**Kick-off memo: SF6 ring main unit cabinet, 12 kV**

Town and works networks need one indoor cabinet that takes power from a single 12 kV cable and shares it among six feeders. Our customers fit it into existing small substations, so space is tight. We expect to build 120 a year.

**Duty**
- 12 kV, 50 Hz, 630 A; 42 kV for one minute and 75 kV impulse.
- 25 kA for 1 s and 63 kA peak, in the phases and to earth.
- The incomer switches load only. Each feeder clears faults and can be reclosed at once, with nothing replaced.
- Indoors, -5 to +40 °C. The gas is filled once and never topped up on site.

**Fit**
- At most 2,600 mm wide, 950 mm deep and 2,000 mm high, with everything that sticks out; at most 1,300 kg.
- Cables rise from a trench. Each bay takes three single-core cables with screened connectors for outer cone C of EN 50181, thread M16.
- The station earth joins a 30 mm bar end to DIN 43673.
- The station supplies 230 V AC. Protection must still trip when that fails.

**People**
- One person works every switch by hand, with no more than 250 N.
- Nobody can reach a cable unless it is earthed, or earth a feeder that is closed. Every isolating and earthing point takes a padlock. Two feeders can be fed from their far end, and need a key that comes free only when they are isolated.
- If an arc breaks out inside, its gas goes into the trench, away from the operator.

**Money and making**

This is a middle-priced product: cost matters, but safety comes first. We are a switchgear works. The yearly run doesn't pay for press tools for the cabinet's sheet parts, and only a few of our welders are qualified for gas-tight seams.

---

**What the duty asks of the copper and the gas**

630 A sets the heat and 25 kA for 1 s sets the smallest sections. The 63 kA peak pushes phases apart, and 75 kV sets the gas gaps. I take 40 mm of gas as the least clearance. The gas is filled to 0.4 bar over the air and may reach 0.65 bar when hot.

**Fitting seven bays into the width**

1. *Phases stand front to back, 140 mm apart.* Side by side, three interrupters of 78 mm, four gas gaps of 40 mm and a 10 mm tank rib come to 404 mm. Seven such bays and the end rims are 2,878 mm wide, over the limit. Front to back, a bay needs only 325 mm, and the cabinet is 7 x 325 + 2 x 25 = 2,325 mm wide.

2. *One tank serves all bays.* Seven tanks would need 14 end walls instead of two, and 18 sealed busbar couplings between them. That is too much work for a few gas-tight welders. One tank leaves the busbars whole.

3. *Cables are below, mechanisms in front, relays on top.* The tank steps back over the cable compartment, so that the bushings face the fitter at 585 mm height.

**Holding the gas**

4. *Ribs between the bays stiffen a thin tank.* The 5 mm lid forms roof and back, and spans 315 mm between 10 mm ribs. At 0.065 N/mm² its bending stress is 0.065 x 315² / 12 x 6 / 5² = 129 MPa. Without ribs the roof spans 562 mm, and would need about 9 mm for the same stress. Front, step and floor are one folded 3 mm sheet, stiffened by ribs, rails and the switches' front cheeks. The two ends are 10 mm plate. All are stainless 304.

5. *A disc of 100 mm bore bursts downward at 1.0 bar.* The roof is then at 129 x 1.0 / 0.65 = 198 MPa, against about 210 MPa at yield when cold and less when warm, so whether roof and seams hold until the disc opens is still to be worked out. The gas leaves behind the cable wall into the trench. An arc among the cables leaves through three windows a bay, 3 x 76 x 190 mm or about 430 cm², with a 0.5 mm flap behind them.

**Switching load, faults and earth**

6. *Feeders break in vacuum.* A gas-blast breaker would leave the products of fault arcs in a tank that is never opened. A vacuum interrupter keeps them in its own bottle and needs a gap of only 10 mm. Each contact spring gives 187 N/mm x 10 mm = 1.9 kN when closed, with 3 mm of wipe.

7. *The incomer breaks load in the tank's gas.* It needs no interrupters. Its blades part on tungsten-copper tips, and four steel plates a pole cut the arc into five.

8. *One set of blades closes, isolates and earths.* They turn 45° from each position to the next, so one blade can't be on the busbar and on earth at once. Separate isolating and earthing switches would need an interlock for that. A toggle spring opens, closes and earths, so the speed doesn't depend on the operator; only taking the earth off is left to the hand.

9. *Copper.* A pair of blades, 30 x 5 mm each, carries 630 / 300 = 2.1 A/mm², and more beside its screw hole. Busbars are 40 x 10 mm, cable bars 35 x 8 mm. The earth path is 150 mm² between its bolt holes: 25,000 / 150 = 167 A/mm², which heats it by about 190 K in 1 s.

**Stored energy for the breaker**

10. *A tension spring closes it.* At 25.4 N/mm, relaxing from 63 to 14 mm of stretch, it gives 0.5 x 25.4 x (63² - 14²) = 48 J. Contact and opening springs take about 28 J. The rest covers friction and speed. A 60 W motor winds it, or the hand lever.

11. *Tripping works without the station supply.* A 48 V unit with its own battery feeds relays and coils. At 70% voltage the trip coil gives 80 N x 45 mm = 3.6 N m on its latch.

**Locks that steel enforces**

12. The cable cover carries a lock bar, whose slot passes the earth crank only when the cable is earthed. With the cover off, the bar drops and holds the earth on. A closed breaker keeps the lever off the isolating socket. Slides over the sockets take padlocks. Two bays have a key lock that turns only with the blades open and the slide shut.

**How 120 a year shapes the pieces**

- Frame, fronts and tank sheets are laser cut and folded; the posts are turret punched. None of these needs its own press tool.
- Bushings, beams, rotors and pole housings are cast epoxy, with stems, cable bars and rotor stubs cast in. The bolts of fixed contacts and busbars pass the resin in steel sleeves, so that they clamp metal only.
- Main levers, cams, cam shafts and cranks are investment castings, at 720 to 1,680 of each a year. Only their working faces are machined.
- Position flags, buttons and stem guides are small mouldings.
- Rails are tapped before welding, so that no drill meets the tank.
- Bought: relays, meters, battery supply, current transformers, motors, coils, buffers, bearings, seals, flexible links, gauge, fill valve and bursting disc.

**Order of assembly**

1. Weld body, ends, rails, housings and front cheeks. Braze in the earth bus and riser.
2. Fit seals, bearings and bushings from the front.
3. Build each switch on a jig and slide it in from behind.
4. Add earthing combs, busbars, links, drive rods, breaker shafts and rear cheeks. Fit the contact springs with the yokes up, while they are unloaded.
5. Put in desiccant, weld on the lid with its ribs, leak test and fill. Screw the mechanisms' back plates and pillars to the tank.
6. Build the frame with earth bar and transformers, lower the tank in and close the ends.
7. Fit the mechanisms and their front plates, then relay boxes and doors.
8. Hang covers, fit interlocks and panels, and test.

**Check against the brief**

| Target | Verdict |
|---|---|
| Size | Met: 2,325 x 832 x 1,740 mm, cover handles included, within 2,600 x 950 x 2,000 mm |
| Mass, 1,300 kg | Met by estimate, 1,100 kg; to be weighed |
| 42 kV, 75 kV impulse | To be tested |
| 630 A, -5 to +40 °C | To be tested: about 350 W over 7 m² of tank wall is 50 W/m² |
| 25 kA for 1 s, 63 kA peak | To be tested with a thicker earth bar; bolt holes narrow the earth path locally, to 22 x 5 = 110 mm² at the cable screens' screws |
| Load breaking, fault clearing and reclosing | To be tested |
| Gas for life | To be tested: 13 shaft seals, 21 stems cast in resin, 7 bushing gaskets and 2 O-rings at the gauge |
| Cone C with M16, 30 mm earth bar end | Met: cone 46 to 56 mm over 90 mm, M16 30 mm deep; bar 30 mm wide, two 11 mm holes 30 mm apart |
| 230 V AC in, trip without it | Met by the battery at 48 V: 120 N x 45 mm = 5.4 N m, against an estimated 3.2 N m; at 70% of its voltage to be tested with the stronger trip coil. How long it feeds relays, indicators and lamps, 6 x 7 = 42 W, must be worked out |
| 250 N by hand | Missed by a little at the design torque: 55 N m / 0.21 m = 262 N, with a hand 100 mm wide at the end of the 260 mm arm. The arm must grow to 300 mm, for 55 N m / 0.25 m = 220 N, and then needs a new resting place in the relay box |
| Earthing, padlock and key interlocks | Met in their geometry only while the fork holds, so cover lock and key must follow the rotor; strength against a forced lever to be tested |
| Arc gas into the trench | To be tested |
| Middle price | Not costed; due before release |

**Weak spots I accept or must mend**

- The earth path suits 1 s only between its holes. Beside the screen holes, 227 A/mm² heats the earth bar by over 400 K if no heat flows off. It must be at least 7 mm thick, for 22 x 7 = 154 mm², and the heat in the bolted laps worked out. A 3 s rating would need about 260 mm².
- The switch flags sit on the lever inputs. Only the fork ties them to the blades; nothing reads the rotor itself. If the fork fails, a flag can show earth on a live cable, and the cover or the key can come free. So flags, cover lock and key disc must be driven from the rotor stub, which may take room between the mechanism plates. The model that follows still lacks this, the stronger trip coil, the longer lever arm and the thicker earth bar; all four hold up its release.
- The trip latch needs an estimated 3.2 N m, so the margin at 70% voltage is small. A breaker that fails to trip feeds the fault, so a stronger trip coil must go in; its force has to be worked out, and it may need more room and battery current.
- A fault inside the welded tank can't be repaired on site.

design.py (build123d, millimetres) builds the pieces and their assembly, and ends with product, the parts list, where each made piece names the folder of its shop programs. Part 1 of 7:

FILE: design.py
"""Seven-bay SF6 ring main unit, 12 kV 630 A: one load-break switch and six vacuum breakers in one tank.

x runs from the left edge of bay 1, y back from the front, z up. u is x within a bay.
Angles about y count anticlockwise as seen from the front.
As drawn, all switches and breakers are closed, nothing is earthed and the closing springs are charged.
Where a piece's function takes stock, that much metal is left on the faces that are finished last.
"""
from functools import cache
from math import acos, atan, atan2, copysign, cos, degrees, dist, hypot, pi, radians, sin, tan

from build123d import *


def polar(radius, angle, centre=(0, 0)):
    return centre[0] + radius * cos(radians(angle)), centre[1] + radius * sin(radians(angle))


def heading(start, end):
    return degrees(atan2(end[1] - start[1], end[0] - start[0]))


def less(point, origin):
    return point[0] - origin[0], point[1] - origin[1]


def hooked(wire, first, first_d, second, second_d):
    """The ends of a tension spring whose hooks lie round two pins."""
    way = heading(first, second)
    return polar(-(first_d + wire) / 2, way, first), polar((second_d + wire) / 2, way, second)


# ---------------------------------------------------------------- cabinet
BAY, BAYS, KEYED_BAYS = 325, 7, 2
WIDTH, DEPTH, DECK, HEIGHT = BAY * BAYS, 800, 1336, 1740
MID = BAY / 2
BAY_X = [k * BAY for k in range(BAYS)]
FEEDER_X, FIRST_KEYED = BAY_X[1:], BAYS - KEYED_BAYS
SHEET, SKIN, STRIP, LONG_BEND = 2, 1.5, 3, 3  # three gauges; the inside radius on sheets that run the whole width
RIM = 25
RIVET_HOLE, PILOT, TIGHT = 5.2, 3.8, 0.04  # for rivets 5 and tapping screws 4.8; the interference of a press fit
PITCH = {5: 0.8, 6: 1, 8: 1.25, 10: 1.5, 12: 1.75, 16: 2, 20: 1.5}
CLEARANCE = {4: 4.5, 5: 5.5, 6: 6.6, 8: 9, 10: 11, 12: 14}  # through holes for screws
TRIM_HOLE, TRIM_X, TRIM_HOLES_Z = 6, -14, (41, 142, 433, 724, 1015, 1306)
EARTH_EXIT, SPARE_HOLE, FOOT_HOLES_Y = (122, 58), (270, 696), (200, DEPTH - 200)
TANK_STUDS, TANK_STUD = [(y, z) for y in (270, 765) for z in (713, 1300)], (10, 1.5, 16)  # thread: size, from, to
PLINTH, FLOOR_Z, FLOOR_Y = 60, 24, 47
PLINTH_HOLE, PLINTH_HOLE_D = (BAY_X[4], 14), 8
FOUNDATION_BOLTS = [(x, y) for x in (50, WIDTH - 50) for y in (90, 390)]
VENT_Y, VENT = 610, (260, 280, 10)
POST_Y, POST_W, POST_BACK, POST_BEND, POST_TAB = 20, 43, 46, 1.6, 32
POST_Z, EAR_Z, EAR_U, EAR_R, EAR_RELIEF = (PLINTH + 8, 1330), (640, 686), 40, 3, 5  # flanges; ears for the cable covers
COLLAR_H = 1.8  # drawn collars lengthen the threads in the posts
WALL_Y = 420
RELIEF_Z, RELIEF, RELIEF_PITCH = 345, (76, 190, 6), 86  # three windows a bay in the cable wall
FLAP_T, FLAP_W, FLAP_Z = 0.5, 272, (238, 464, 484)  # the free edge of the relief flaps, their root, and the top of their band
FLOOR_RIVETS = [(353, 11), (513, 11)]
WALL_RIVETS = [(437, z) for z in (59, 107, 426, 473)]
REAR_RIVETS = [(782, z) for z in (150, 470)]
PARTITION_RIVETS = [(222, 677)]
END_POST_RIVETS = [(36, z) for z in (300, 985)]
END_RIVETS = FLOOR_RIVETS + WALL_RIVETS + REAR_RIVETS + PARTITION_RIVETS + END_POST_RIVETS
POST_FIX_X = [12] + [x - 8 for x in FEEDER_X] + [WIDTH - 12]
POST_FIX_Y, DIVIDER_RIVET = 36, (8.5, 360)
DIVIDER_TABS_Z, DIVIDER_TAB = (270, 450), (20, 12)  # high, long; they pass through the cable wall
DIVIDER_FRONT_Z, DIVIDER_BACK_Z, DIVIDER_NOTCH_Y = (70, 630), (240, 480), (405, 396)  # its flange and its back; its edge at earth bar and bushing rails
POCKET_Y, POCKET_Z, POCKET_TOP, POCKET_OUT = (65, 330), 762, (966, 1065), 24
POCKET_RIVETS = [(54, 790), (54, 935)]
POCKET_SLOT, POCKET_PITCH, POCKET_HOLE = ((108, 783), (278, 846)), 59, (270, 786)
SHELF_Z, CABLE_Y, EDDY_SLIT = 202, 290, 4  # the slit joins the three holes, so that no steel closes round one phase
SHELF_RIVETS = [(x, 186) for x in (50, WIDTH / 2, WIDTH - 50)]
CT_SCREWS, CT_TERMINALS, CT_FOOT, CT_H = [(-50, 32), (50, 32)], (105, 60, 25), 5, 65
CLEAT_L, CLEAT_H, CLEAT_INSERT, CLEAT_BOLTS_U = 290, 40, 16, (-134, -50, 50, 134)
EARTH_Z, EARTH_W, EARTH_T, GLAND_T = 130, 30, 5, 3
EARTH_BOLTS_X, EARTH_INSET, SCREEN_U, STRAP_KNEE = (MID + 50, WIDTH - 110), 10, MID, (210, 250)
BAR_END, BAR_END_OUT, BAR_END_KNEE = (15, 45), 30, (90, 130)  # the holes of bar end 30, DIN 43673; it stands off the wall for its nuts
STRAP_W, STRAP_T = 25, 6

# ---------------------------------------------------------------- fronts
SEAM, FRONT_DEPTH = 1.5, 20
COVER_TOP, COVER_LIFT, COVER_TILT, COVER_FREE = 672, 7, 30, 14
HOOK_Y, HOOK_W, PANE_T = 14, 132, 5
COVER_TONGUE, COVER_RAMP = (44, 42), (36, -40)  # wide, deep; its ramp for the lock bar: length, slope
COVER_STUD_U, COVER_STUD_Z, STUD_HEAD = 28, 661, (12, 3.5, 2.5)  # head: across, high, edge radius
STUD_D, STUD_L, STUD_NECK, STUD_GROOVE = 9.8, POST_Y + 5, 5, (POST_Y - 0.3, POST_Y + SHEET + 0.3)
COVER_STUDS = [(u, COVER_STUD_Z) for u in (COVER_STUD_U, BAY - COVER_STUD_U)]
KEYHOLE = [(STUD_NECK + 0.4, COVER_STUD_Z, COVER_STUD_Z + COVER_LIFT), (11.5, COVER_STUD_Z + COVER_LIFT, COVER_STUD_Z + COVER_FREE)]  # width, from, to
LATTICE_Z, LATTICE_PITCH, LATTICE_SIDE = 447, 33.5, 19
HANDLE_Z, HANDLE_CENTRES, HANDLE_OUT, HANDLE_D, HANDLE_THREAD = 549, 150, 32, 10, 10
HANDLE_SCREWS = [(MID + s * HANDLE_CENTRES / 2, HANDLE_Z) for s in (-1, 1)]
HOOK_WELDS = [(MID + s * 53, z) for s in (-1, 1) for z in (124, 186)]
PANEL_Z = (682, 1334)
PANEL_SCREW_U, PANEL_SCREW_Z, PANEL_THREAD, PANEL_SCREW_L = 12, (697, 978, 1299), 5, FRONT_DEPTH + 7
PANEL_SCREWS = [(u, z) for u in (PANEL_SCREW_U, BAY - PANEL_SCREW_U) for z in PANEL_SCREW_Z]
FAULT_AT, VOLTAGE_AT, KEY_AT, GAUGE_AT = (257, 1085), (249, 1016), (185, 920), (277, 1255)
FAULT_CUT, VOLTAGE_CUT = (92, 45), (66, 30)
STATE_WINDOW, CHARGE_WINDOW = (54, 1178), (101, 1090)
FLAG_CUT, FLAG_OFFSET, CHARGE_CUT = (17, 35, 2), 37, (10, 19, 2)
SOCKET_HOLE, CHARGE_HOLE, GAUGE_D, GAUGE_DIAL, GAUGE_HUB, GAUGE_FACE = 38, 32, 60, 48, 7, -4
SLIDE_DROP, SLIDE_RISE, SLIDE_TRAVEL = 36, 53, 40
SLIDE_U, SLIDE_TOP_U, SLIDE_TAIL, SLIDE_WINDOW = (-60, 2), (-16, 54), 15, (-20, -21, 34)  # from its socket; the window: left, foot, top
SLIDE_SLOT, HASP_W, HASP_OUT, SHACKLE_D, SHACKLE_Y = 10, 20, 17, 8, -10
KEY_AF, KEY_PLUG, KEY_CAM, KEY_CAM_Y = 20, 14, (51, 12), 40  # the cam: reach, width
KEY_DISC_Y, KEY_DISC, KEY_FEELER = 30, (56, -25, 58), 24  # the disc on the switch input: radius, from, to; the short cam that feels it
BOX_Z, BOX_DEPTH, BOX_TRIM = 1338, 265, 50
BOX_SCREWS = [(y, z) for y in (45, 245) for z in (1420, 1664)]
KNOCKOUTS, KNOCKOUT_D = [(BOX_DEPTH / 2 + k * 62, 1385) for k in (-1, 0, 1)], 50
DOOR_Z, DOOR_OPEN = (1363, 1721), 105
HINGE_U, HINGE_Y, HINGE_Z, KNUCKLE, HINGE_NOTCH, HINGE_PIN = 317, -2.1, (1404, 1654), 24, 8, 4
KNOB_AT, KNOB_THREAD, KNOB_SHOULDER, KNOB_TIP, KNOB_HOLE_END = (41, 1541), 8, SKIN + 0.1, 16, 20
METERS, METER_CUT = [(MID + k * 70, 1669) for k in (-1, 0, 1)], (45, 45)  # cut-out 45 for meters 48 square, IEC 61554
METER_DIAL, METER_HUB = (40, 40, 1), (-11, -11)
RELAY_AT, RELAY_CUT, RELAY_DISPLAY = (MID, 1579), (142, 62), ([(18, 1)], 61, 31)
SUPPLY_AT, SUPPLY_CUT = (179, 1523), (142, 107)
LINKS, LINK_CUT = [(MID + s * 37, 1498) for s in (-1, 1)], (13, 42)
PILOT_DEVICES, DEVICE_HOLE = [(MID + k * 30, 1420) for k in (-3, -1, 1, 3)], 22.5  # 22 mm hole, IEC 60947-5-1

# ---------------------------------------------------------------- control wiring
RAIL_Z, RAIL_Y = 1560, BOX_DEPTH - 2 * SKIN
RAIL_RIVET, MCB_U, MCB_H, MCB_POLE = (MID + 125, RAIL_Z), 65, 86, 18
TERMINAL_U, TERMINAL_H, TERMINAL_OUT, TERMINAL_PITCH, TERMINAL_WAYS, TIE_MOUNT = 185, 46, 24, 6.2, 30, (103, 30)
DUCT_Z, DUCT, DUCT_PITCH = 1685, (30, 25), 25
WIRE_HOLE, GROMMET_HOLE = (296, 185), 32
LOOM_U, LOOM_TIES_Z = 300, (1215, 1140, 860)
LOOM_BAR_U, LOOM_BAR_Y, LOOM_BAR_Z, LOOM_BAR_W = 280, 46, (1470, 1680), 20
DOOR_EARTH_Z, RING_LUG_T = 1660, 0.8
DOOR_WIRE_Y, DOOR_TIES_Z, BRANCH_RISE = 54, (1495, 1540, 1595), 33
RELAY_DEPTH, SUPPLY_DEPTH, FAULT_DEPTH, VOLTAGE_DEPTH, LINK_DEPTH = 95, 135, 55, 50, 28
REAR_SOCKETS, INDICATOR_SOCKET = [(35, -13), (35, 13)], (22, 0)
METER_ENTRY, DEVICE_ENTRY, DEVICE_PITCH, TAP_R = -8, 7, 8, 41
TIE_SLOT, TIE_BRIDGE = (4.5, 6), 5  # the slots of a cable tie, and their place to each side of it
CLAMP_TIES, SENSOR_TIES, COIL_TIES = [(138, 42), (138, -42)], [(120, 1042), (225, 1042)], [(150, 1200), (45, 1200)]

# ---------------------------------------------------------------- tank
TANK_WALL, LID_WALL, TANK_PLATE = 3, 5, 10  # filled to 0.4 bar, 0.65 when hot: 130 MPa in roof and back, 120 in the floor
PLUG_WELDS_Y, FLOOR_RAIL_Y, RIB_DEPTHS = (480, 560, 640, 720), 600, (30, 70, 40)  # the ribs at floor, back and roof
TANK_FRONT, TANK_STEP_Y, TANK_BACK = 220, 415, 790
TANK_FLOOR, TANK_STEP_Z, TANK_TOP = 490, 690, 1330
RAIL_T, RAIL_W, WIDE_RAIL, RAIL_X = 12, 25, 40, (TANK_PLATE + 4, WIDTH - TANK_PLATE - 4)
HOUSING_Y, HOUSING_L, SEAT_D, BEARING_Y, BEARING_L, SEAL_L = TANK_FRONT - RAIL_T, 62, 32, 228, 16, 12
HOUSING_D, VALVE_D, WELD_GAP = 50, 20, 0.2  # spigots in the tank's front; the housings also locate the front cheeks
RACE_Y = (BEARING_Y - 2, BEARING_Y + BEARING_L + SEAL_L + 6)  # the shafts are hard under needles and seal
BUSHING_PITCH, BUSHING_Z = 100, 585
CONES = [(k * BUSHING_PITCH, 0) for k in (1, -1, 0)]  # phases A, B, C
BUSHING_U = [MID + u for u, _ in CONES]
CONE_TIP, CONE_LENGTH = 287, 90  # outer cone C, EN 50181
CLAMP_RISE, CLAMP_SPAN, CLAMP_T, BUSHING_FLANGE, BUSHING_HOLE = 62, 170, 8, 92, 58
GASKET_D, GASKET, GASKET_GROOVE = 80, (5, 4), (8, 3)  # outside; wide, deep: 5.5 kN squeeze it by a quarter
CLAMP_Y = TANK_STEP_Y - RAIL_T - CLAMP_T
CLAMP_SCREWS = [(MID + s * CLAMP_SPAN / 2, BUSHING_Z + t * CLAMP_RISE) for s in (-1, 1) for t in (-1, 1)]
TAP_Y, TAP_RING, TAP_T, TAP_LUG, TAP_RIB, TAP_HOLE = CLAMP_Y - 2, (54, 44), 6, 8, 14, 2
STRAP_AT = (EARTH_BOLTS_X[0], 664)
BURST_AT, BURST_D, BURST_BORE = (BAY_X[BAYS // 2] + MID, 685), 124, 100
GAUGE_PORT, VALVE_PORT, GAS_THREAD, GAS_BORE = (24, 38), (180, 195), 12, 4
GAUGE_STUDS = [(GAUGE_PORT[1] - GAS_THREAD, GAUGE_PORT[1]), (VALVE_PORT[0] + GAS_THREAD, VALVE_PORT[0])]  # tip, shoulder
STEM_AF, STEM_SEAL, STEM_GROOVE = 24, (14, 2), (13.8, 19.2, 1.5)  # O-ring: bore, cord; its groove: inside, outside, deep
LUG_X, LUG_Y, DESICCANT_AT, DESICCANT = (FEEDER_X[0], FEEDER_X[-1]), 450, (MID - 40, 690), (140, 70, 30)

# ---------------------------------------------------------------- current path
PHASE_PITCH = 140
BLADE_Y = [360 + k * PHASE_PITCH for k in range(3)]
POLE_OFFSET, BUS_OFFSET = 30, 40
POLE_Y = [y + POLE_OFFSET for y in BLADE_Y]
BUS_Y = [y - BUS_OFFSET for y in POLE_Y]
CHEEK_Y, CHEEK_T, END_PLAY = (270, 750), 4, 0.3
BEAM_Y = sum(CHEEK_Y) / 2
BEAM, TENON, SECTOR_LUG = (36, 30), (24, 18), (52, 26)  # the lug round a cable bar: across, thick
CONTACT_W, CONTACT_T, CONTACT_BEND, BAR_W, BAR_T, BAR_BEND = 35, 8, 10, 30, 10, 12
STEM_TIP, STEM_END, STEM_WAIST = CONE_TIP - 1.5, BLADE_Y[1] - CONTACT_T / 2, (340, 360)
STEM_THREADS = [(16, STEM_TIP, STEM_TIP + 30), (10, STEM_END, STEM_END - 20)]  # size, mouth, end
CRANK_A_U, CRANK_B_Z, CRANK_C_Z = 227, (740, 680), 640  # where the cable bars turn toward their bushings
ROTOR_U, FEEDER_ROTOR_Z, SWITCH_ROTOR_Z = 116, 839, 1145
ROTORS = [(x + ROTOR_U, FEEDER_ROTOR_Z if x else SWITCH_ROTOR_Z) for x in BAY_X]
CLOSED, STEP = 45, 45  # blade angle when closed; turn from one position to the next
BLADE_TIP, BLADE_TAIL, BLADE_W, BLADE_T, BLADE_SCREW, BLADE_SCREW_R, BLADE_SPRING = 132, 55, 30, 5, 8, 68, 17
SECTOR_NECK, SECTOR_BEAM, COMB_AT = (MID - ROTOR_U, -79), (84, -24), (-53, 130)  # from the rotor
COMB_W, COMB_RISE, COMB_FINGER, COMB_REACH = 30, 38, (-51, -21), -52  # from its bolt
RISER_Y, RISER_JOGGLE, RISER_CRANK = CHEEK_Y[0] + EARTH_T, (1230, 1200), (930, 780)  # it laps the earth bus, and turns toward the strap
JOURNAL_D, SHAFT_HOLE, STUB_END, STUB_GROOVE = 25, 26, CHEEK_Y[0] + 40, (CHEEK_Y[0] + 18, CHEEK_Y[0] + 23, 16)
BUSH_D, BUSH_L, BUSH_FLANGE = 28, 10, (35, 1.5)  # ISO 3547
POLE_U, FOOT_RISE = 240, 121
TONGUE_U, TONGUE_Z, CONTACT_FOOT = (-55, -55 + CONTACT_W), (-50, -20), (18, -14, 21)  # the fixed contact, from its bolt; its foot: right, front, back
ARC_TIP_Z, ARC_TIP, BLADE_ARC_TIP = -25, (6, 24), (3, 20)  # proud, long
SPLITTER, SPLITTER_T, SPLITTER_SLOT = (48, -34, 14), 2, 23  # wide; foot and top, from the root of its slot
SPLITTERS = [(57 - 7 * k, 124 + 2.5 * k) for k in range(4)]  # the roots of the slots, from the rotor
CHUTE_Y, CHUTE_U, CHUTE_Z = (20, 30), (29, 64), (84, 138)  # the cheeks of an arc chute: from the blades; from the rotor
CONTACT_BEAM, BLADE_OFFSET = (POLE_U - ROTOR_U, FOOT_RISE - BEAM[1] / 2), (CONTACT_T + BLADE_T) / 2
POLE_Z = FEEDER_ROTOR_Z + FOOT_RISE + CONTACT_T
BOTTLE_D, BOTTLE_BORE, BOTTLE_Z, BOTTLE_L = 78, 68, 14, 90
CAP_D, CAP_H, CAP_T, CAP_BEND = 74, 8, 1, 2
TOUCH_Z, BELLOWS_Z, BOTTLE_TOP, STEM_Z = 48, 68, BOTTLE_Z + BOTTLE_L + 2 * (CAP_H - CAP_T), 148
GAP, WIPE = 10, 3
ELECTRODE_D, FIXED_STEM_D, ELECTRODE_PLAY, ENVELOPE_Z = 24, 26, 0.1, BOTTLE_Z - CAP_T + CAP_H
KEYED_AF, KEYED_Z, GUIDE_H, GUIDE_SKIRT, GUIDE_PLAY = 21, BOTTLE_TOP - GAP, 8, 6, 0.2  # the flats of the moving stem, and its guide
DISC_D, DISC_T, DISC_SLOT, DISC_SLOT_W = 42, 8, [(16, 0), (16, 18)], 3
FIXED_COLLAR, FIXED_THREAD, MOVING_THREAD = (34, 3), (10, 0, 24), (16, STEM_Z, STEM_Z - 28)
SHIELD_D, SHIELD_H, SHIELD_T, SHIELD_BEND, SHIELD_HOLE, BELLOWS = 64, 50, 0.8, 3, 54, (38, 27, BOTTLE_TOP - BELLOWS_Z)
SHIELD_Z, SHIELD_RIB = 32, (33, 39)  # the rib that carries the shield, from the envelope's foot
LINK_Z, LINK_CLAMP = POLE_Z + STEM_Z - BAR_T, (36, 18)  # the clamp round the stem: across, high
CELL, CELL_WALL, CELL_Z, CELL_SPIGOT, CELL_SPIGOT_Z = 82, 10, (972, 1086), (80, 60), 1040  # the pole housing
BUS_U, BUS_W, BUS_EDGE, BUS_Z, DROPPER_U = 165, 40, 3, LINK_Z - BAR_T, 318
DROPPER_LEG, DROPPER_KNEES = 40, (30, 35)  # from the contact bolt; under the top and over the foot
SHAFT, SHAFT_D, FORK_ARM = (195, 1256), 32, 45
STROKE = GAP + WIPE
THROW = 2 * degrees(atan(STROKE / 2 / FORK_ARM))
OVERTRAVEL, LET_DOWN = 0.6, 0.3  # the cam lifts the trip roller 1 clear of its latch, and sinks away until it would stand 0.5 lower than that
YOKE_OVERTRAVEL = FORK_ARM * tan(radians(THROW / 2 + OVERTRAVEL)) - STROKE / 2
YOKE, YOKE_Z = (30, 35), SHAFT[1] - STROKE / 2
YOKE_FORK_Y, YOKE_FORK_T, YOKE_FORK_AF, YOKE_SLOT = (278, 730), 12, 27, 16
YOKE_Y, YOKE_NECK, YOKE_HOLE = (CHEEK_Y[0] - CHEEK_T - 1, CHEEK_Y[1] + CHEEK_T + 1), YOKE_SLOT - 0.1, 12.2
YOKE_NECKS = [(y - END_PLAY, y + YOKE_FORK_T + END_PLAY) for y in YOKE_FORK_Y]
CONTACT_SPRING, WIPE_SCREW, ROD_COLLAR = 52, 12, (17.5, 13, 3)
ROD_Z = (LINK_Z + BAR_T, YOKE_Z - YOKE[1] / 2 - CONTACT_SPRING)
ROD_L = ROD_Z[1] - ROD_Z[0]
ROD_STUD, ROD_THREAD, ROD_GROOVES = (16, -24, 0), (10, ROD_L, ROD_L - 19), [(z, z + 7) for z in (6, 18, 30)]
FEEDER_TIE, SWITCH_TIE, SPACER = (110, 1290), (30, 1162), (13.5, 8.3, CHEEK_Y[1] - CHEEK_Y[0])
FEEDER_CHEEK_Z, SWITCH_CHEEK_Z, CHEEK_EDGE, CHEEK_FLANGE, CHEEK_LEG = (790, 1320), (1030, 1322), 13, 30, 75
CHEEK_WINDOWS = [((85, 1145), 90, 230), ((242, 1148), 86, 100)]

# ---------------------------------------------------------------- mechanisms; sockets and buttons apart
PLATE_T, FRONT_PLATE = 4, 80
BACK_PLATE = TANK_FRONT - RAIL_T - PLATE_T
INSIDE = FRONT_PLATE + PLATE_T
SHOULDERS = (INSIDE + END_PLAY, BACK_PLATE - END_PLAY)
FRONT_BEARING, REAR_BEARING, WHEEL_BEARING, LEVER_BEARING, RUNNING = 22, 16, 40, 18, 0.06  # reamed in the plates; play of their journals
INPUT_RISE, INPUT_TURN, INPUT_D = 80, 90, 26
NOSE_AF, NOSE_Y, NOSE_BORE = 19, (9, 33), (10, 22)
PIN_R, PIN_D, CRANK_HEEL = INPUT_RISE * cos(radians(STEP)), 12, 17
CRANK_Y, FORK_Y, PIN_Y = (174, 186), (190, 200), (189, 201)
FIN_R, FIN_T, FIN_COLLAR, PAD_T, PAD_R = 36, 12, 34, 20, (49, 72)  # the stop fin of a crank; its buffer: thick, radius at the ends and the middle
FORK_R, FORK_FLATS, FORK_PLAY = 65, (-32, 57), 0.6
OPEN_DELAY, MAKE_DELAY = 10, 5  # how far past dead centre a crank takes the blades along
SWITCH_CRANK, EARTH_CRANK, TOGGLE_R, TOGGLE_LEAD, TOGGLE_Y = -45, 135, 40, 14, 156.5
TOGGLE_A = polar(TOGGLE_R, SWITCH_CRANK - TOGGLE_LEAD, (0, INPUT_RISE))
TOGGLE_B = polar(TOGGLE_R, EARTH_CRANK + TOGGLE_LEAD, (0, -INPUT_RISE))
TOGGLE_HOLES, TOGGLE_PIN, TOGGLE_THREAD = [polar(TOGGLE_R, s * TOGGLE_LEAD) for s in (-1, 1)], 16, 12
EYE_D, EYE_END, EYE_W, SPIGOT_D = 38, -14, 2 * (CRANK_Y[0] - TOGGLE_Y) - 0.2, 21
ROD_HEAD, SLEEVE_HEAD, TOGGLE_WAY = 12, 22, heading(TOGGLE_A, TOGGLE_B)
ROD_END, SLEEVE_END, SLEEVE_BORE = 82, 66, (12, 18)
TOGGLE_SEATS = polar(ROD_HEAD, TOGGLE_WAY, TOGGLE_A), polar(-SLEEVE_HEAD, TOGGLE_WAY, TOGGLE_B)
RAILS_Z = (714, 1010, 1305)
DRIVE_PILLARS = [(ROTOR_U - 60, RAILS_Z[1] + 10), (ROTOR_U + 60, RAILS_Z[1] + 10), (ROTOR_U, RAILS_Z[2])]
DRIVE_OUTLINE = [(41, 1006, 8), (191, 1006, 8), (191, 1318, 30), (41, 1318, 8)]
BREAKER_OUTLINE = [(22, 701, 8), (191, 701, 8), (191, 950, 30), (255, 1014, 30), (255, 1318, 8), (22, 1318, 8)]
LOCK_Y, LOCK_W, LOCK_HEAD, LOCK_AF, LOCK_DROP = NOSE_Y[1] + END_PLAY, 20, (56, 68), 16, 14
WALL, DRAFT, RIB_SLOPE = 2.5, 1, 0.01  # mouldings: wall, draft in degrees, and that of long ribs as 1 in 100
THIN_WALL, HUB_GRIP = 1.6, 0.04
VANE_R, VANE_SPAN, VANE_Y, WEB_Y, FLAG_RIM = (28, 47), 28, 12, 23, 36
MODULE, PINION_TEETH, WHEEL_TEETH, GEAR_Y = 2, 18, 75, (188, 200)
BACKLASH, WHEEL_BORE, WHEEL_GROOVE, NOTCH_FLOOR, NOTCH_Y = 0.15, 16, (38, 52), 5, 190
WHEEL_HOLES = [polar(62, 120 * k) for k in range(3)]  # they hold it for milling
PAWL_AT, PAWL_KNUCKLE, PAWL_Y, PAWL_NOSE, PAWL_SLOT = (-24, 9.5), 16, (193.5, 203.5), 5, 8  # from the cam shaft, with the notch on top
PAWL_TAIL, PAWL_TAIL_WAY, PAWL_TAIL_W, PAWL_LIFT, PAWL_FLOOR = 42, 262, 6, 10, PAWL_Y[0] - 0.2
PAWL_SPRING_ARM, PAWL_SPRING = 31, 12
PAWL_SEATS = [polar(PAWL_TAIL_W / 2 + out, PAWL_TAIL_WAY + PAWL_LIFT + 90, polar(PAWL_SPRING_ARM, PAWL_TAIL_WAY + PAWL_LIFT, PAWL_AT)) for out in (0, PAWL_SPRING)]
GEAR_CENTRES = MODULE * (PINION_TEETH + WHEEL_TEETH) / 2
CHARGE = (47, 1101)
CAM = polar(GEAR_CENTRES, 0, CHARGE)
MOTOR = polar(GEAR_CENTRES, 0, CAM)
MOTOR_LEGS = [(0, -38), (0, 38)]
OPENING_ANCHOR, CLOSING_ANCHOR = (40, RAILS_Z[2]), (235, RAILS_Z[2])
BREAKER_PILLARS = [(ROTOR_U - 60, RAILS_Z[0]), (ROTOR_U + 60, RAILS_Z[0]), (CAM[0], RAILS_Z[1]), OPENING_ANCHOR, CLOSING_ANCHOR]
LEVER_Y, LEVER_R, LEVER_ANGLE, LEVER_KNEE, ROLLER_D = (84.5, 94.5), 157, 224.5, (46, 1200), 19
LEVER_AF, LEVER_HUB, LEVER_HUB_END = 21, 42, 106
TRIP_ROLLER_D, LATCH_ROLLER_D, ROLLER_GAP = 26, ROLLER_D, 0.6
ROLLERS, LEVER_STUD_L, VANE_STUD_L = {ROLLER_D: (8, 11), TRIP_ROLLER_D: (10, 12)}, 10, 7  # stud, width; the studs' lengths in main lever and cam shaft
CAM_ROLLER = polar(LEVER_R, LEVER_ANGLE, SHAFT)
CAM_RISE, CAM_FALL, PAST_CENTRE, CAM_ROOT = (2, 109), (125, 139), 14, 7
CAM_AF, CAM_HUB, CAM_Y, CAM_SHAFT_D = 18, 28, (LEVER_Y[1] + 1, LEVER_Y[1] + 11), 17.5
CAM_WEB_R, CAM_WEB_Y, CRANK_BOSS = 18, (FRONT_PLATE - 7.5, FRONT_PLATE - END_PLAY), (18, 66)  # the boss under the crank pin: across, face
CRANK_R, CRANK_WAY = 25, round(heading(CLOSING_ANCHOR, CAM)) - PAST_CENTRE
CRANK_PIN = polar(CRANK_R, CRANK_WAY, CAM)
CAM_SEAT, CAM_SHAFT_END = (CAM_AF, CAM_Y[1] + 1, SHOULDERS[0]), BACK_PLATE + PLATE_T - 1  # across flats, tip, shoulder
NOTCH_TURN, WHEEL_LEAD = 11, 3  # clockwise: the notch on the cam shaft, and the wheel past it once the pawl is fully lifted
WHEEL_WAY, LIFTER_W = CRANK_WAY + 180 - NOTCH_TURN - WHEEL_LEAD, 8
PAWL_TIP = polar(PAWL_TAIL, PAWL_TAIL_WAY + PAWL_LIFT, PAWL_AT)
LIFTER = polar(PAWL_TAIL_W / 2, -90, polar(hypot(*PAWL_TIP), heading((0, 0), PAWL_TIP) + WHEEL_WAY, CAM))  # the edge that lifts the pawl
CLOSING_Y, CLOSING_WIRE, OPENING_WIRE, LATCH_WIRE = 40, 7, 5.6, 1.4
HOOK_HEAD, HOOK_NECK = CLOSING_Y - 7, (CLOSING_Y - 3.8, CLOSING_Y + 3.8)
CLOSING_ENDS = hooked(CLOSING_WIRE, CRANK_PIN, PIN_D - 2, CLOSING_ANCHOR, PIN_D - 2)
PEG, PEG_D, OPENING_Y, PILLAR_D = (SHAFT[0], OPENING_ANCHOR[1]), 12, 111, 16
STOP_ARM, STOP_WAY, STOP_ROOT, STOP_D, STOP_END = 90, -94, 34, 16, 109
BUFFER_AT, BUFFER_Y = (polar(STOP_ARM, STOP_WAY + THROW, SHAFT)[0] + STOP_D / 2, 1167), 101  # its face
BUFFER_D, BUFFER_L, BUFFER_ROD, BUFFER_STROKE, BUFFER_NUT = 20, 66, 8, 10, (24, 6)
BUFFER_TAB_U, BUFFER_TAB_Y, BUFFER_TAB_Z = 261, 120, (1130, 1220)
HOOK_GROOVE, PEG_END = (OPENING_Y - 3, OPENING_Y + 3), OPENING_Y + 9
PILLAR_AF, PILLAR_HEX, PILLAR_STUD, PILLAR_THREAD = 17, 128, (8, BACK_PLATE + PLATE_T + 10, BACK_PLATE), (8, INSIDE, INSIDE + 16)
OPENING_ENDS = hooked(OPENING_WIRE, OPENING_ANCHOR, PILLAR_D - 2, PEG, PEG_D - 2)
TRIP_BUTTON, CLOSE_BUTTON, BUTTON_STROKE = (115, 1200), (110, 1157), 7
BUTTONS, BUTTON_D, BUTTON_FACE, BUTTON_RIM, BUTTON_RIM_Y = [TRIP_BUTTON, CLOSE_BUTTON], 36, (-7, -3.5), 41, SKIN + 0.1
TONGUE, WEDGE, BUTTON_SPRING, BUTTON_LEG, BARB = (-3, 5), 12, 22, 4.4, (0.8, INSIDE + 0.2, INSIDE + 3)  # the barb: high, catch, tip
RIB_SLOT, BUTTON_RIBS, BUTTON_SPRINGS_AT = 3, (17.3, -6), [(1, 8), (1, 3)]  # trip, closing: the level of the wedge and the place of the spring, from the button's middle
LATCH, LATCH_T = (100, (TRIP_BUTTON[1] + CLOSE_BUTTON[1]) / 2), (11.8, 9.8)  # trip, closing
LATCH_NEEDLES = (16, 12, 12)  # outside, bore, wide
LATCH_Y = (FRONT_PLATE - 0.1 - LATCH_NEEDLES[2] / 2, FRONT_PLATE - 0.2 - LATCH_NEEDLES[2] - LATCH_T[1] / 2)
LATCH_L, LATCH_BITE, LATCH_PIVOT = (SHAFT[1] - LATCH[1] - 0.05, LATCH[1] - CAM[1] - LATCH_ROLLER_D / 2 - 0.05), 1.5, 12
LATCH_BORES = (LATCH_NEEDLES[0] - 0.02, LATCH_PIVOT + 0.04)  # ground: N6 for the needle cup, a running fit for the closing latch
LATCH_BACK, PIVOT_AF, PIVOT_HEAD, PIVOT_SPIGOT, PIVOT_STUD = (-9, -12), 17, (53, 57.8), 9, (8, INSIDE + 10, INSIDE - 2)
LATCH_BEVEL, LATCH_HUB, LATCH_EAR, LATCH_HOOKS, LATCH_HOOK_D = (3, 10), 26, 3, [(-34, -34), (-34, -24)], 2.5
LATCH_PADS = [(u + TONGUE[0] - LATCH[0], abs(z + rise - LATCH[1])) for (u, z), rise in zip(BUTTONS, BUTTON_RIBS)]  # where the wedges bear
LATCH_SPRING_ENDS = [(LATCH[0] + u, y, LATCH[1] + s * (z + 0.15)) for (u, z), y, s in zip(LATCH_HOOKS, LATCH_Y, (1, -1))]
TRIP_ROLLER, LATCH_ROLLER = (LATCH[0], SHAFT[1] + TRIP_ROLLER_D / 2), (LATCH[0], CAM[1])
ROLLER_SEAT, ROLLER_BOSS = polar(dist(CAM, LATCH_ROLLER), 180 - CRANK_WAY), 16  # on the cam shaft
COIL_AT, COIL_L, COIL_RISES, COIL_STROKE, COIL_SCREW = (57, LATCH[1]), 35, (-45, 35), 3, (-12, -5)
COIL_CASE, COIL_Y, PLUNGER_D, PLUNGER_HEAD = (32, 36), FRONT_PLATE - 16, 14, 20
COILS, COIL_PEGS = [(COIL_AT[0], COIL_AT[1] + rise) for rise in COIL_RISES], [(COIL_SCREW[0], rise) for rise in COIL_RISES]
AUX, AUX_Y, AUX_ENTRY, AUX_PEG, AUX_PEG_D = (56, 46), 135, 150, (-36, 0), 6
DRUM_BORE, DRUM_Y, DRUM_L, DRUM_SEAT, DRUM_FLAT = 32, AUX_Y - 2, 68, 23.8, 10.8  # the seat on the shaft: across; its flat, from the axis
VANE_STEP, VANE_EDGE = 3, 15  # the raised part of the vane's rim: high, and where it begins behind the roller
VANE_RIM, SENSOR, SENSOR_T, SENSOR_PEG, SENSOR_GAP, SENSOR_TURN = dist(CAM, LATCH_ROLLER) + ROLLER_BOSS / 2 + VANE_STEP, (27, 12), 8, -9, 1.2, 18
SENSOR_AT = polar(-VANE_RIM - SENSOR_GAP - SENSOR[0] / 2, SENSOR_TURN, CAM)
MOTOR_D, MOTOR_Y, MOTOR_FLANGE, MOTOR_SHAFT, MOTOR_BORE_Y, MOTOR_LEAD_Y = 50, 96, (178, 184), 12, 164, 160
FLAG_VANE, FLAG_T, LEVER_NOSE, LEVER_NOSE_D, SHAFT_TIP = (26, 36, 3), 2, (64, 1266), 14, FRONT_PLATE - 2
BREAKER_SEATS = [(LEVER_AF, LEVER_Y[0], LEVER_HUB_END),
                 (YOKE_FORK_AF, CHEEK_Y[0] + END_PLAY, YOKE_FORK_Y[0] + YOKE_FORK_T), (YOKE_FORK_AF, CHEEK_Y[1] - BUSH_FLANGE[1] - END_PLAY, YOKE_FORK_Y[1])]
SHAFT_END, SHAFT_THREAD, STUB_THREAD = CHEEK_Y[1] + BUSH_L + 1, (8, SHAFT_TIP, SHAFT_TIP + 16), (10, FORK_Y[0], FORK_Y[0] + 15)
INTERLOCK_TAILS, INTERLOCK_RISE, INTERLOCK_DROP = [(64, LEVER_NOSE[1] - 13, 1302), (48, 962, 968)], 2, 39  # place, foot, top
LIP_Y, LIP_L, LIP_W, LIP_BEND = INSIDE + 2.5, 12, 6, 1.5  # the lips behind the front plate, which keep bars and slides on it
INTERLOCK_Y, INTERLOCK_U = 21, (80, 36)
FINGER_Y, FINGER_U, FINGER_Z = 5.4, (52, 66, ROTOR_U - 4), (-8, 2)  # its face; two bends and the tip; from the input
BLOCK_Y, BLOCK_U, BLOCK_Z, BLOCK_DOG, BLOCK_LIFT = 40, (68, 77), (22, 44), (5, 8), 3.7  # left fold and upright; its foot, from the input; tail and shoulder
BLOCK_TAILS = [(LATCH[0] + LATCH_BACK[1] - END_PLAY - STRIP / 2, CAM[1] + LATCH_ROLLER_D / 2 - BLOCK_DOG[0]), (BLOCK_U[0], FEEDER_ROTOR_Z + INPUT_RISE + BLOCK_Z[0])]
POST_STUD, POST_AF, POST_NUT = (8, INSIDE + 12, FRONT_PLATE), 19, 18
LEVER_REST, LEVER_REST_WAY = (245, 90), 155
SHOULDER_SCREWS = {8: (6, 5, 13, 5.5, 4), 12: (10, 16, 18, 9, 6), 16: (12, 12, 24, 11, 8)}  # thread and its length; head across and high; key
WASHER_STACK = 5  # a plain and a conical washer under the bolts of the current joints
JOINT_SLEEVE, SLEEVE_HOLE = (18, 10.6), 18.5  # the steel sleeve that takes a bolt's pull past the resin
SOCKET_D, SOCKET_L, SOCKET_DEPTH, FREEWHEEL, HANDLE_EYE, HANDLE_ARM = 30, 180, 16, (62, 16), 80, (250, 20)


# ================================================================ features
WAYS = {"X": (1, 0, 0), "Y": (0, 1, 0), "Z": (0, 0, 1)}
LEFT, RIGHT, FRONT, BACK, DOWN, UP = (-1, 0, 0), (1, 0, 0), (0, -1, 0), (0, 1, 0), (0, 0, -1), (0, 0, 1)
CUT = Mode.SUBTRACT


def across(axis, at):
    """The sketch plane square to an axis. Its coordinates are y, z for X; x, z for Y; x, y for Z."""
    return {"X": Plane.YZ.offset(at), "Y": Plane.XZ.offset(-at), "Z": Plane.XY.offset(at)}[axis]


def outline(corners):
    """A sketch through corners (a, b) or (a, b, radius)."""
    with BuildSketch() as sketch:
        with BuildLine():
            Polyline(*[c[:2] for c in corners], close=True)
        make_face()
        for radius in sorted({c[2] for c in corners if len(c) > 2}):
            spots = [c[:2] for c in corners if c[2:] == (radius,)]
            fillet([v for v in sketch.vertices() if any(dist((v.X, v.Y), s) < 1e-4 for s in spots)], radius)
    return sketch.sketch


def track(points, width):
    """A sketch of even width and round ends along the points."""
    with BuildSketch() as sketch:
        for a, b in zip(points, points[1:]):
            with Locations(((a[0] + b[0]) / 2, (a[1] + b[1]) / 2)):
                SlotCenterToCenter(dist(a, b), width, rotation=heading(a, b))
    return sketch.sketch


def arc_track(centre, radius, start, sweep, width):
    with BuildSketch() as sketch:
        with BuildLine(mode=Mode.PRIVATE):
            arc = CenterArc(centre, radius, start, sweep)
        SlotArc(arc.edge(), width)
    return sketch.sketch


def sector(radius, start, end):
    with BuildSketch() as sketch:
        with BuildLine():
            CenterArc((0, 0), radius, start, end - start)
            Polyline(polar(radius, end), (0, 0), polar(radius, start))
        make_face()
    return sketch.sketch


def circles(places, d):
    with BuildSketch() as sketch:
        with Locations(*places):
            Circle(d / 2)
    return sketch.sketch


def windows(places, width, height, radius=0):
    with BuildSketch() as sketch:
        with Locations(*places):
            RectangleRounded(width, height, radius) if radius else Rectangle(width, height)
    return sketch.sketch


def hexagon(af, turn=0):
    with BuildSketch() as sketch:
        RegularPolygon(af / 2, 6, major_radius=False, rotation=turn)
    return sketch.sketch


def gear(teeth, turn=0):
    """An involute spur gear of 20 degrees, with a tooth at the angle turn."""
    pitch = MODULE * teeth / 2
    base, root, tip = pitch * cos(radians(20)), pitch - 1.25 * MODULE, pitch + MODULE

    def half(r):
        pressure = acos(min(1, base / r))
        return degrees((pi * MODULE / 2 - BACKLASH) / (2 * pitch) + tan(radians(20)) - radians(20) - tan(pressure) + pressure)

    foot = max(base, root)
    with BuildSketch() as sketch:
        with BuildLine(mode=Mode.PRIVATE) as tooth:
            for side in (-1, 1):
                ThreePointArc(*[polar(r, side * half(r)) for r in (foot, (foot + tip) / 2, tip)])
                if foot > root:
                    Line(polar(root, side * half(foot)), polar(foot, side * half(foot)))
            CenterArc((0, 0), tip, -half(tip), 2 * half(tip))
            CenterArc((0, 0), root, half(foot), 360 / teeth - 2 * half(foot))
        make_face([e.rotate(Axis.Z, turn + 360 * k / teeth) for k in range(teeth) for e in tooth.edges()])
    return sketch.sketch


def arcs_through(points):
    """A curve of arcs, each through three of the points."""
    for k in range(0, len(points) - 1, 2):
        ThreePointArc(*points[k:k + 3])


def sharp_corners(sketch):
    """The corners of a sketch's rim at which two edges don't run on smoothly."""
    edges = sketch.face().outer_wire().order_edges()
    kinks = [a @ 1 for a, b in zip(edges, edges[1:] + edges[:1]) if (a % 1).get_angle(b % 0) > 2]
    return [v for v in sketch.vertices() if any((v.center() - kink).length < 1e-4 for kink in kinks)]


def pull(sketch, axis, start, end, mode=Mode.ADD):
    """Extrudes a sketch along an axis."""
    extrude(across(axis, start) * sketch, amount=end - start, dir=WAYS[axis], mode=mode)


def drafted(sketch, start, end, mode=Mode.ADD, axis="Y"):
    """Extrudes a sketch along an axis, narrowing by the draft."""
    extrude(across(axis, start) * sketch, amount=abs(end - start), dir=Vector(WAYS[axis]) * copysign(1, end - start), taper=DRAFT, mode=mode)


def block(x, y, z, mode=Mode.ADD):
    with Locations((x[0], y[0], z[0])):
        Box(x[1] - x[0], y[1] - y[0], z[1] - z[0], align=Align.MIN, mode=mode)


def boss(axis, d, start, end, at=(0, 0)):
    pull(circles([at], d), axis, start, end)


def drill(axis, d, start, end, places=((0, 0),)):
    pull(circles(places, d), axis, start, end, CUT)


def turned(axis, profile, mode=Mode.ADD):
    """Revolves a profile of (radius, place along the axis) about Y or Z."""
    plane, about = {"Y": (Plane.XY, Axis.Y), "Z": (Plane.XZ, Axis.Z)}[axis]
    revolve(plane * outline(profile), about, mode=mode)


def stud(d, tip, shoulder):
    """The profile of a threaded end: chamfer, thread, and a relief of two pitches."""
    pitch, way = PITCH[d], 1 if shoulder > tip else -1
    deep, relief = round(0.7 * pitch, 1), shoulder - way * 2 * pitch
    return [(d / 2 - deep, tip), (d / 2, tip + way * deep), (d / 2, relief), (d / 2 - deep, relief), (d / 2 - deep, shoulder)]


def tapped_hole(axis, d, mouth, end):
    """A blind thread on the axis, drilled three pitches deeper."""
    pitch, way = PITCH[d], 1 if end > mouth else -1
    core, floor = round(d - pitch, 1) / 2, end + way * 3 * pitch
    turned(axis, [(0, mouth), (d / 2, mouth), (d / 2, end), (core, end), (core, floor), (0, floor + way * core / tan(radians(59)))], CUT)


def blind_hole(axis, d, mouth, end):
    """Drilled on the axis, with the drill's point."""
    way = 1 if end > mouth else -1
    turned(axis, [(0, mouth), (d / 2, mouth), (d / 2, end), (0, end + way * d / 2 / tan(radians(59)))], CUT)


def hexagon_seat(af, tip, shoulder):
    """The turned profile under a hexagon: a lead-in, and a diameter that just breaks its corners."""
    corner = round(0.565 * af, 1)
    return [(af / 2 - 0.5, tip), (corner, tip + (1 if shoulder > tip else -1)), (corner, shoulder)]


def flats(af, *span):
    """Cuts a hexagon on a shaft along y, with its corners on x."""
    with BuildSketch(mode=Mode.PRIVATE) as chips:
        Circle(af)
        RegularPolygon(af / 2, 6, major_radius=False, mode=CUT)
    pull(chips.sketch, "Y", *sorted(span), CUT)


def hub_hole(af, start, end, stock=0, turn=0):
    """A broached hexagon along y; in a blank, the round hole before it."""
    pull(circles([(0, 0)], af - 2 * stock) if stock else hexagon(af, turn), "Y", start, end, CUT)


def moulded_hub_hole(af, turn, front, back):
    """A hexagon along y that grips its shaft at the front, and widens toward the back."""
    seat, land = af - HUB_GRIP, front + WALL
    pull(hexagon(seat, turn), "Y", front, land, CUT)
    drafted(hexagon(seat + 2 * (back - land) * tan(radians(DRAFT)), turn), back, land - 1, CUT)


def fold(axis, line, t, start, end, radius=None):
    """Sheet of thickness t, bent along its middle line about the axis; the inside radius is t if not given."""
    radius = radius or t
    ways = [heading(a, b) for a, b in zip(line, line[1:])]
    sides = {1: [], -1: []}
    for point, before, after in zip(line, ways[:1] + ways, ways + ways[-1:]):
        bend = (after - before + 180) % 360 - 180
        for side, corners in sides.items():
            corner = polar(side * t / 2 / cos(radians(bend / 2)), before + bend / 2 + 90, point)
            corners.append((*corner, radius if bend * side > 0 else radius + t) if bend else corner)
    pull(outline(sides[1] + sides[-1][::-1]), axis, start, end)


def front_pan(u, z, t, depth):
    """A front sheet at y = 0 with its four edges folded back."""
    for axis, (low, high), (start, end) in (("Z", u, z), ("X", z, u)):
        line = [(low + t / 2, depth), (low + t / 2, t / 2), (high - t / 2, t / 2), (high - t / 2, depth)]
        fold(axis, line if axis == "Z" else [p[::-1] for p in line], t, start + 2 * t, end - 2 * t)


def screw_heads(points, face):
    """Slotted heads on the face of a bought instrument."""
    pull(circles(points, 5.5), "Y", face - 2, face)
    pull(windows(points, 6, 0.8), "Y", face - 2, face - 1, CUT)


def clip_in_case(cutout, depth):
    """The case of a panel instrument behind its bezel, with a spring clip above and below."""
    width, height = cutout
    pull(windows([(0, 0)], width - 0.4, height - 0.4), "Y", 0, depth)
    edge = height / 2
    pull(outline([(SKIN + 0.1, -edge - 0.6), (3.5, 0.2 - edge), (3.5, edge - 0.2), (SKIN + 0.1, edge + 0.6)]), "X", -4, 4)


def clip_in_barrel(depth):
    """The barrel of a 22 mm device, with its two spring clips."""
    boss("Y", 22, 0, depth)
    edge = DEVICE_HOLE / 2
    pull(outline([(SKIN + 0.1, -edge - 0.5), (8, 0.6 - edge), (8, edge - 0.6), (SKIN + 0.1, edge + 0.5)]), "X", -2, 2)


def rear_socket(place, face, pins, pitch):
    """The mouth for a pluggable terminal block in the back of a device."""
    high, deep = {3.81: (11, 6), 5.08: (15, 8)}[pitch]
    pull(windows([place], pins * pitch + 1.2, high + 0.4), "Y", face - deep, face, CUT)

def screw_terminals(start, entry):
    """The two-pole terminal block behind a door device. Wires go in at the level entry; the screws are reached from behind."""
    back, poles = DOOR_WIRE_Y + 6, (-DEVICE_PITCH / 2, DEVICE_PITCH / 2)
    pull(windows([(0, 0)], 2 * DEVICE_PITCH, 2 * abs(entry), 2), "Y", start, back)
    drill("Z", 5, *sorted((entry, entry / 4)), [(u, DOOR_WIRE_Y) for u in poles])
    drill("Y", 5, back - 2, back, [(u, entry / 2) for u in poles])


# ================================================================ frame
def end_sheet_blank():
    m = SHEET / 2
    fold("Z", [(-RIM, m), (-m, m), (-m, DEPTH - m), (-RIM, DEPTH - m)], SHEET, 4, DECK - 4)
    fold("Y", [(-RIM, m), (-m, m), (-m, DECK - m), (m - RIM, DECK - m), (m - RIM, DECK - 14)], SHEET, 4, DEPTH - 4)
    drill("X", 13, -SHEET, 0, TANK_STUDS)
    drill("X", RIVET_HOLE, -SHEET, 0, [*END_RIVETS, SPARE_HOLE])
    drill("Z", CLEARANCE[8], 0, SHEET, [(TRIM_X, y) for y in FOOT_HOLES_Y])
    drill("Y", TRIM_HOLE, 0, DEPTH, [(TRIM_X, z) for z in TRIM_HOLES_Z])
    pull(windows([EARTH_EXIT], 14, 50, 3), "X", -SHEET, 0, CUT)  # way out for the earth lead


@cache
def make_left_end_sheet():
    with BuildPart() as part:
        end_sheet_blank()
        drill("X", RIVET_HOLE, -SHEET, 0, POCKET_RIVETS)
    return part.part


@cache
def make_right_end_sheet():
    with BuildPart() as part:
        end_sheet_blank()
        mirror(about=Plane.YZ, mode=Mode.REPLACE)
    return part.part


@cache
def make_pocket():
    (front, back), m = POCKET_Y, SHEET / 2
    slope = (POCKET_TOP[1] - POCKET_TOP[0]) / (back - front)
    ear = front - 20
    with BuildPart() as part:
        fold("Z", [(-3, ear), (-3, front + m), (m - POCKET_OUT, front + m), (m - POCKET_OUT, front + 10)], SHEET, POCKET_Z + 4, POCKET_TOP[0])
        fold("Z", [(m - POCKET_OUT, back - 4.5), (m - POCKET_OUT, back - m), (-SHEET, back - m)], SHEET, POCKET_Z + 4, POCKET_TOP[1] - 5 * slope)
        pull(outline([(front + 10, POCKET_Z + 4), (back - 4.5, POCKET_Z + 4), (back - 4.5, POCKET_TOP[1] - 5 * slope), (front + 10, POCKET_TOP[0])]),
             "X", -POCKET_OUT, SHEET - POCKET_OUT)
        fold("Y", [(m - POCKET_OUT, POCKET_Z + 10), (m - POCKET_OUT, POCKET_Z + m), (-SHEET, POCKET_Z + m)], SHEET, front + 4, back - 4)
        for k in range(4):
            pull(track([(y, z + k * POCKET_PITCH) for y, z in POCKET_SLOT], 18), "X", -POCKET_OUT, SHEET - POCKET_OUT, CUT)
        drill("X", 20, -POCKET_OUT, SHEET - POCKET_OUT, [POCKET_HOLE])
        drill("X", RIVET_HOLE, -2 * SHEET, -SHEET, POCKET_RIVETS)
    return part.part


@cache
def make_plinth():
    with BuildPart() as part:
        fold("X", [(FLOOR_Y, 1), (1, 1), (1, PLINTH - 1), (FLOOR_Y, PLINTH - 1)], SHEET, 0, WIDTH, LONG_BEND)
        drill("Z", RIVET_HOLE, PLINTH - SHEET, PLINTH, [(x, POST_FIX_Y) for x in POST_FIX_X])
        drill("Y", PLINTH_HOLE_D, 0, SHEET, [PLINTH_HOLE])
        pull(windows([(x + MID, HOOK_Y) for x in BAY_X], HOOK_W + 0.6, 3.6), "Z", PLINTH - SHEET, PLINTH, CUT)
    return part.part


def cable_holes(d, top):
    drill("Z", d, top - SHEET, top, [(x + u, CABLE_Y) for x in BAY_X for u in BUSHING_U])
    pull(windows([(x + MID, CABLE_Y) for x in BAY_X], 2 * BUSHING_PITCH, EDDY_SLIT), "Z", top - SHEET, top, CUT)


@cache
def make_floor():
    z, back, corner = FLOOR_Z - 1, DEPTH - 4, LONG_BEND + SHEET
    with BuildPart() as part:
        fold("X", [(FLOOR_Y + 1, 0), (FLOOR_Y + 1, z), (back - 1, z), (back - 1, 0)], SHEET, corner, WIDTH - corner, LONG_BEND)
        fold("Y", [(1, 0), (1, z), (WIDTH - 1, z), (WIDTH - 1, 0)], SHEET, FLOOR_Y + corner, back - corner, LONG_BEND)
        drill("X", RIVET_HOLE, 0, WIDTH, FLOOR_RIVETS)
        cable_holes(60, FLOOR_Z)
        drill("Z", CLEARANCE[12], z - 1, FLOOR_Z, FOUNDATION_BOLTS)
        pull(windows([(x + MID, VENT_Y) for x in BAY_X], *VENT), "Z", z - 1, FLOOR_Z, CUT)  # arc gas leaves into the trench
    return part.part


@cache
def make_gland_sheet():
    with BuildPart() as part:
        block((15, WIDTH - 15), (-45, 45), (0, GLAND_T))
        drill("Z", 4, 0, GLAND_T, [(x + u, 0) for x in BAY_X for u in BUSHING_U])  # opened to suit the cable
    return part.part


def cross_wall(bottom, depth, rivets):
    """A sheet between the end sheets at y = 0, with flanges toward +y; the top one carries the tank."""
    corner = LONG_BEND + SHEET
    fold("Z", [(1, depth), (1, 1), (WIDTH - 1, 1), (WIDTH - 1, depth)], SHEET, FLOOR_Z + corner, TANK_FLOOR - corner, LONG_BEND)
    fold("X", [(1, bottom), (1, TANK_FLOOR - 1), (depth, TANK_FLOOR - 1)], SHEET, corner, WIDTH - corner, LONG_BEND)
    drill("X", RIVET_HOLE, 0, WIDTH, rivets)


@cache
def make_cable_wall():
    with BuildPart() as part:
        cross_wall(FLOOR_Z, 30, [(y - WALL_Y, z) for y, z in WALL_RIVETS])
        drill("Y", RIVET_HOLE, 0, SHEET, SHELF_RIVETS)
        pull(windows([(x + MID + k * RELIEF_PITCH, RELIEF_Z) for x in BAY_X for k in (-1, 0, 1)], *RELIEF), "Y", 0, SHEET, CUT)
        pull(windows([(x, z) for x in FEEDER_X for z in DIVIDER_TABS_Z], SHEET + 0.3, DIVIDER_TAB[0] + 0.3), "Y", 0, SHEET, CUT)
        drill("Y", CLEARANCE[8], 0, SHEET, [(x, EARTH_Z) for x in EARTH_BOLTS_X] + each(BAY_X, (SCREEN_U, EARTH_Z)))
    return part.part


@cache
def make_relief_flaps():
    """They hang behind the windows of the cable wall. An arc in a cable compartment bends its flap back at 0.01 bar, and blows down into the trench;
    gas from the bursting disc presses them shut."""
    (foot, root, top), half = FLAP_Z, FLAP_W / 2
    with BuildPart() as part:
        block((MID - half, WIDTH - MID + half), (0, FLAP_T), (root, top))
        pull(windows([(x + MID, (foot + top) / 2) for x in BAY_X], FLAP_W, top - foot, 6), "Y", 0, FLAP_T)
    return part.part


@cache
def make_rear_sheet():
    with BuildPart() as part:
        cross_wall(0, 36, [(DEPTH - SHEET - y, z) for y, z in REAR_RIVETS])
    return part.part


def post_features(sides, tab, fixing, collars):
    """Keyhole ears for the cable covers, tapped collars for the panels, and a tab each for plinth and relay box."""
    back, (low, high) = POST_Y + SHEET, EAR_Z
    for side in sides:
        u, root, tip, screws = side * COVER_STUD_U, side * PANEL_SCREW_U, side * EAR_U, [(side * PANEL_SCREW_U, z) for z in PANEL_SCREW_Z]
        pull(outline([(root, low), (tip, low, EAR_R), (tip, high, EAR_R), (root, high)]), "Y", POST_Y, back)
        for width, start, end in KEYHOLE:
            pull(track([(u, start), (u, end)], width), "Y", POST_Y, back, CUT)
        if collars:
            pull(circles(screws, PANEL_THREAD + SHEET), "Y", back, back + COLLAR_H)
            drill("Y", PANEL_THREAD, POST_Y, back + COLLAR_H, screws)
    fold("X", [(POST_Y + 1, BOX_Z - 18), (POST_Y + 1, BOX_Z - 1), (FLOOR_Y, BOX_Z - 1)], SHEET, *tab)
    drill("Z", PILOT, BOX_Z - SHEET, BOX_Z, [(fixing, POST_FIX_Y)])
    fold("X", [(POST_Y + 1, PLINTH + 18), (POST_Y + 1, PLINTH + 1), (FLOOR_Y, PLINTH + 1)], SHEET, *tab)
    drill("Z", RIVET_HOLE, PLINTH, PLINTH + SHEET, [(fixing, POST_FIX_Y)])
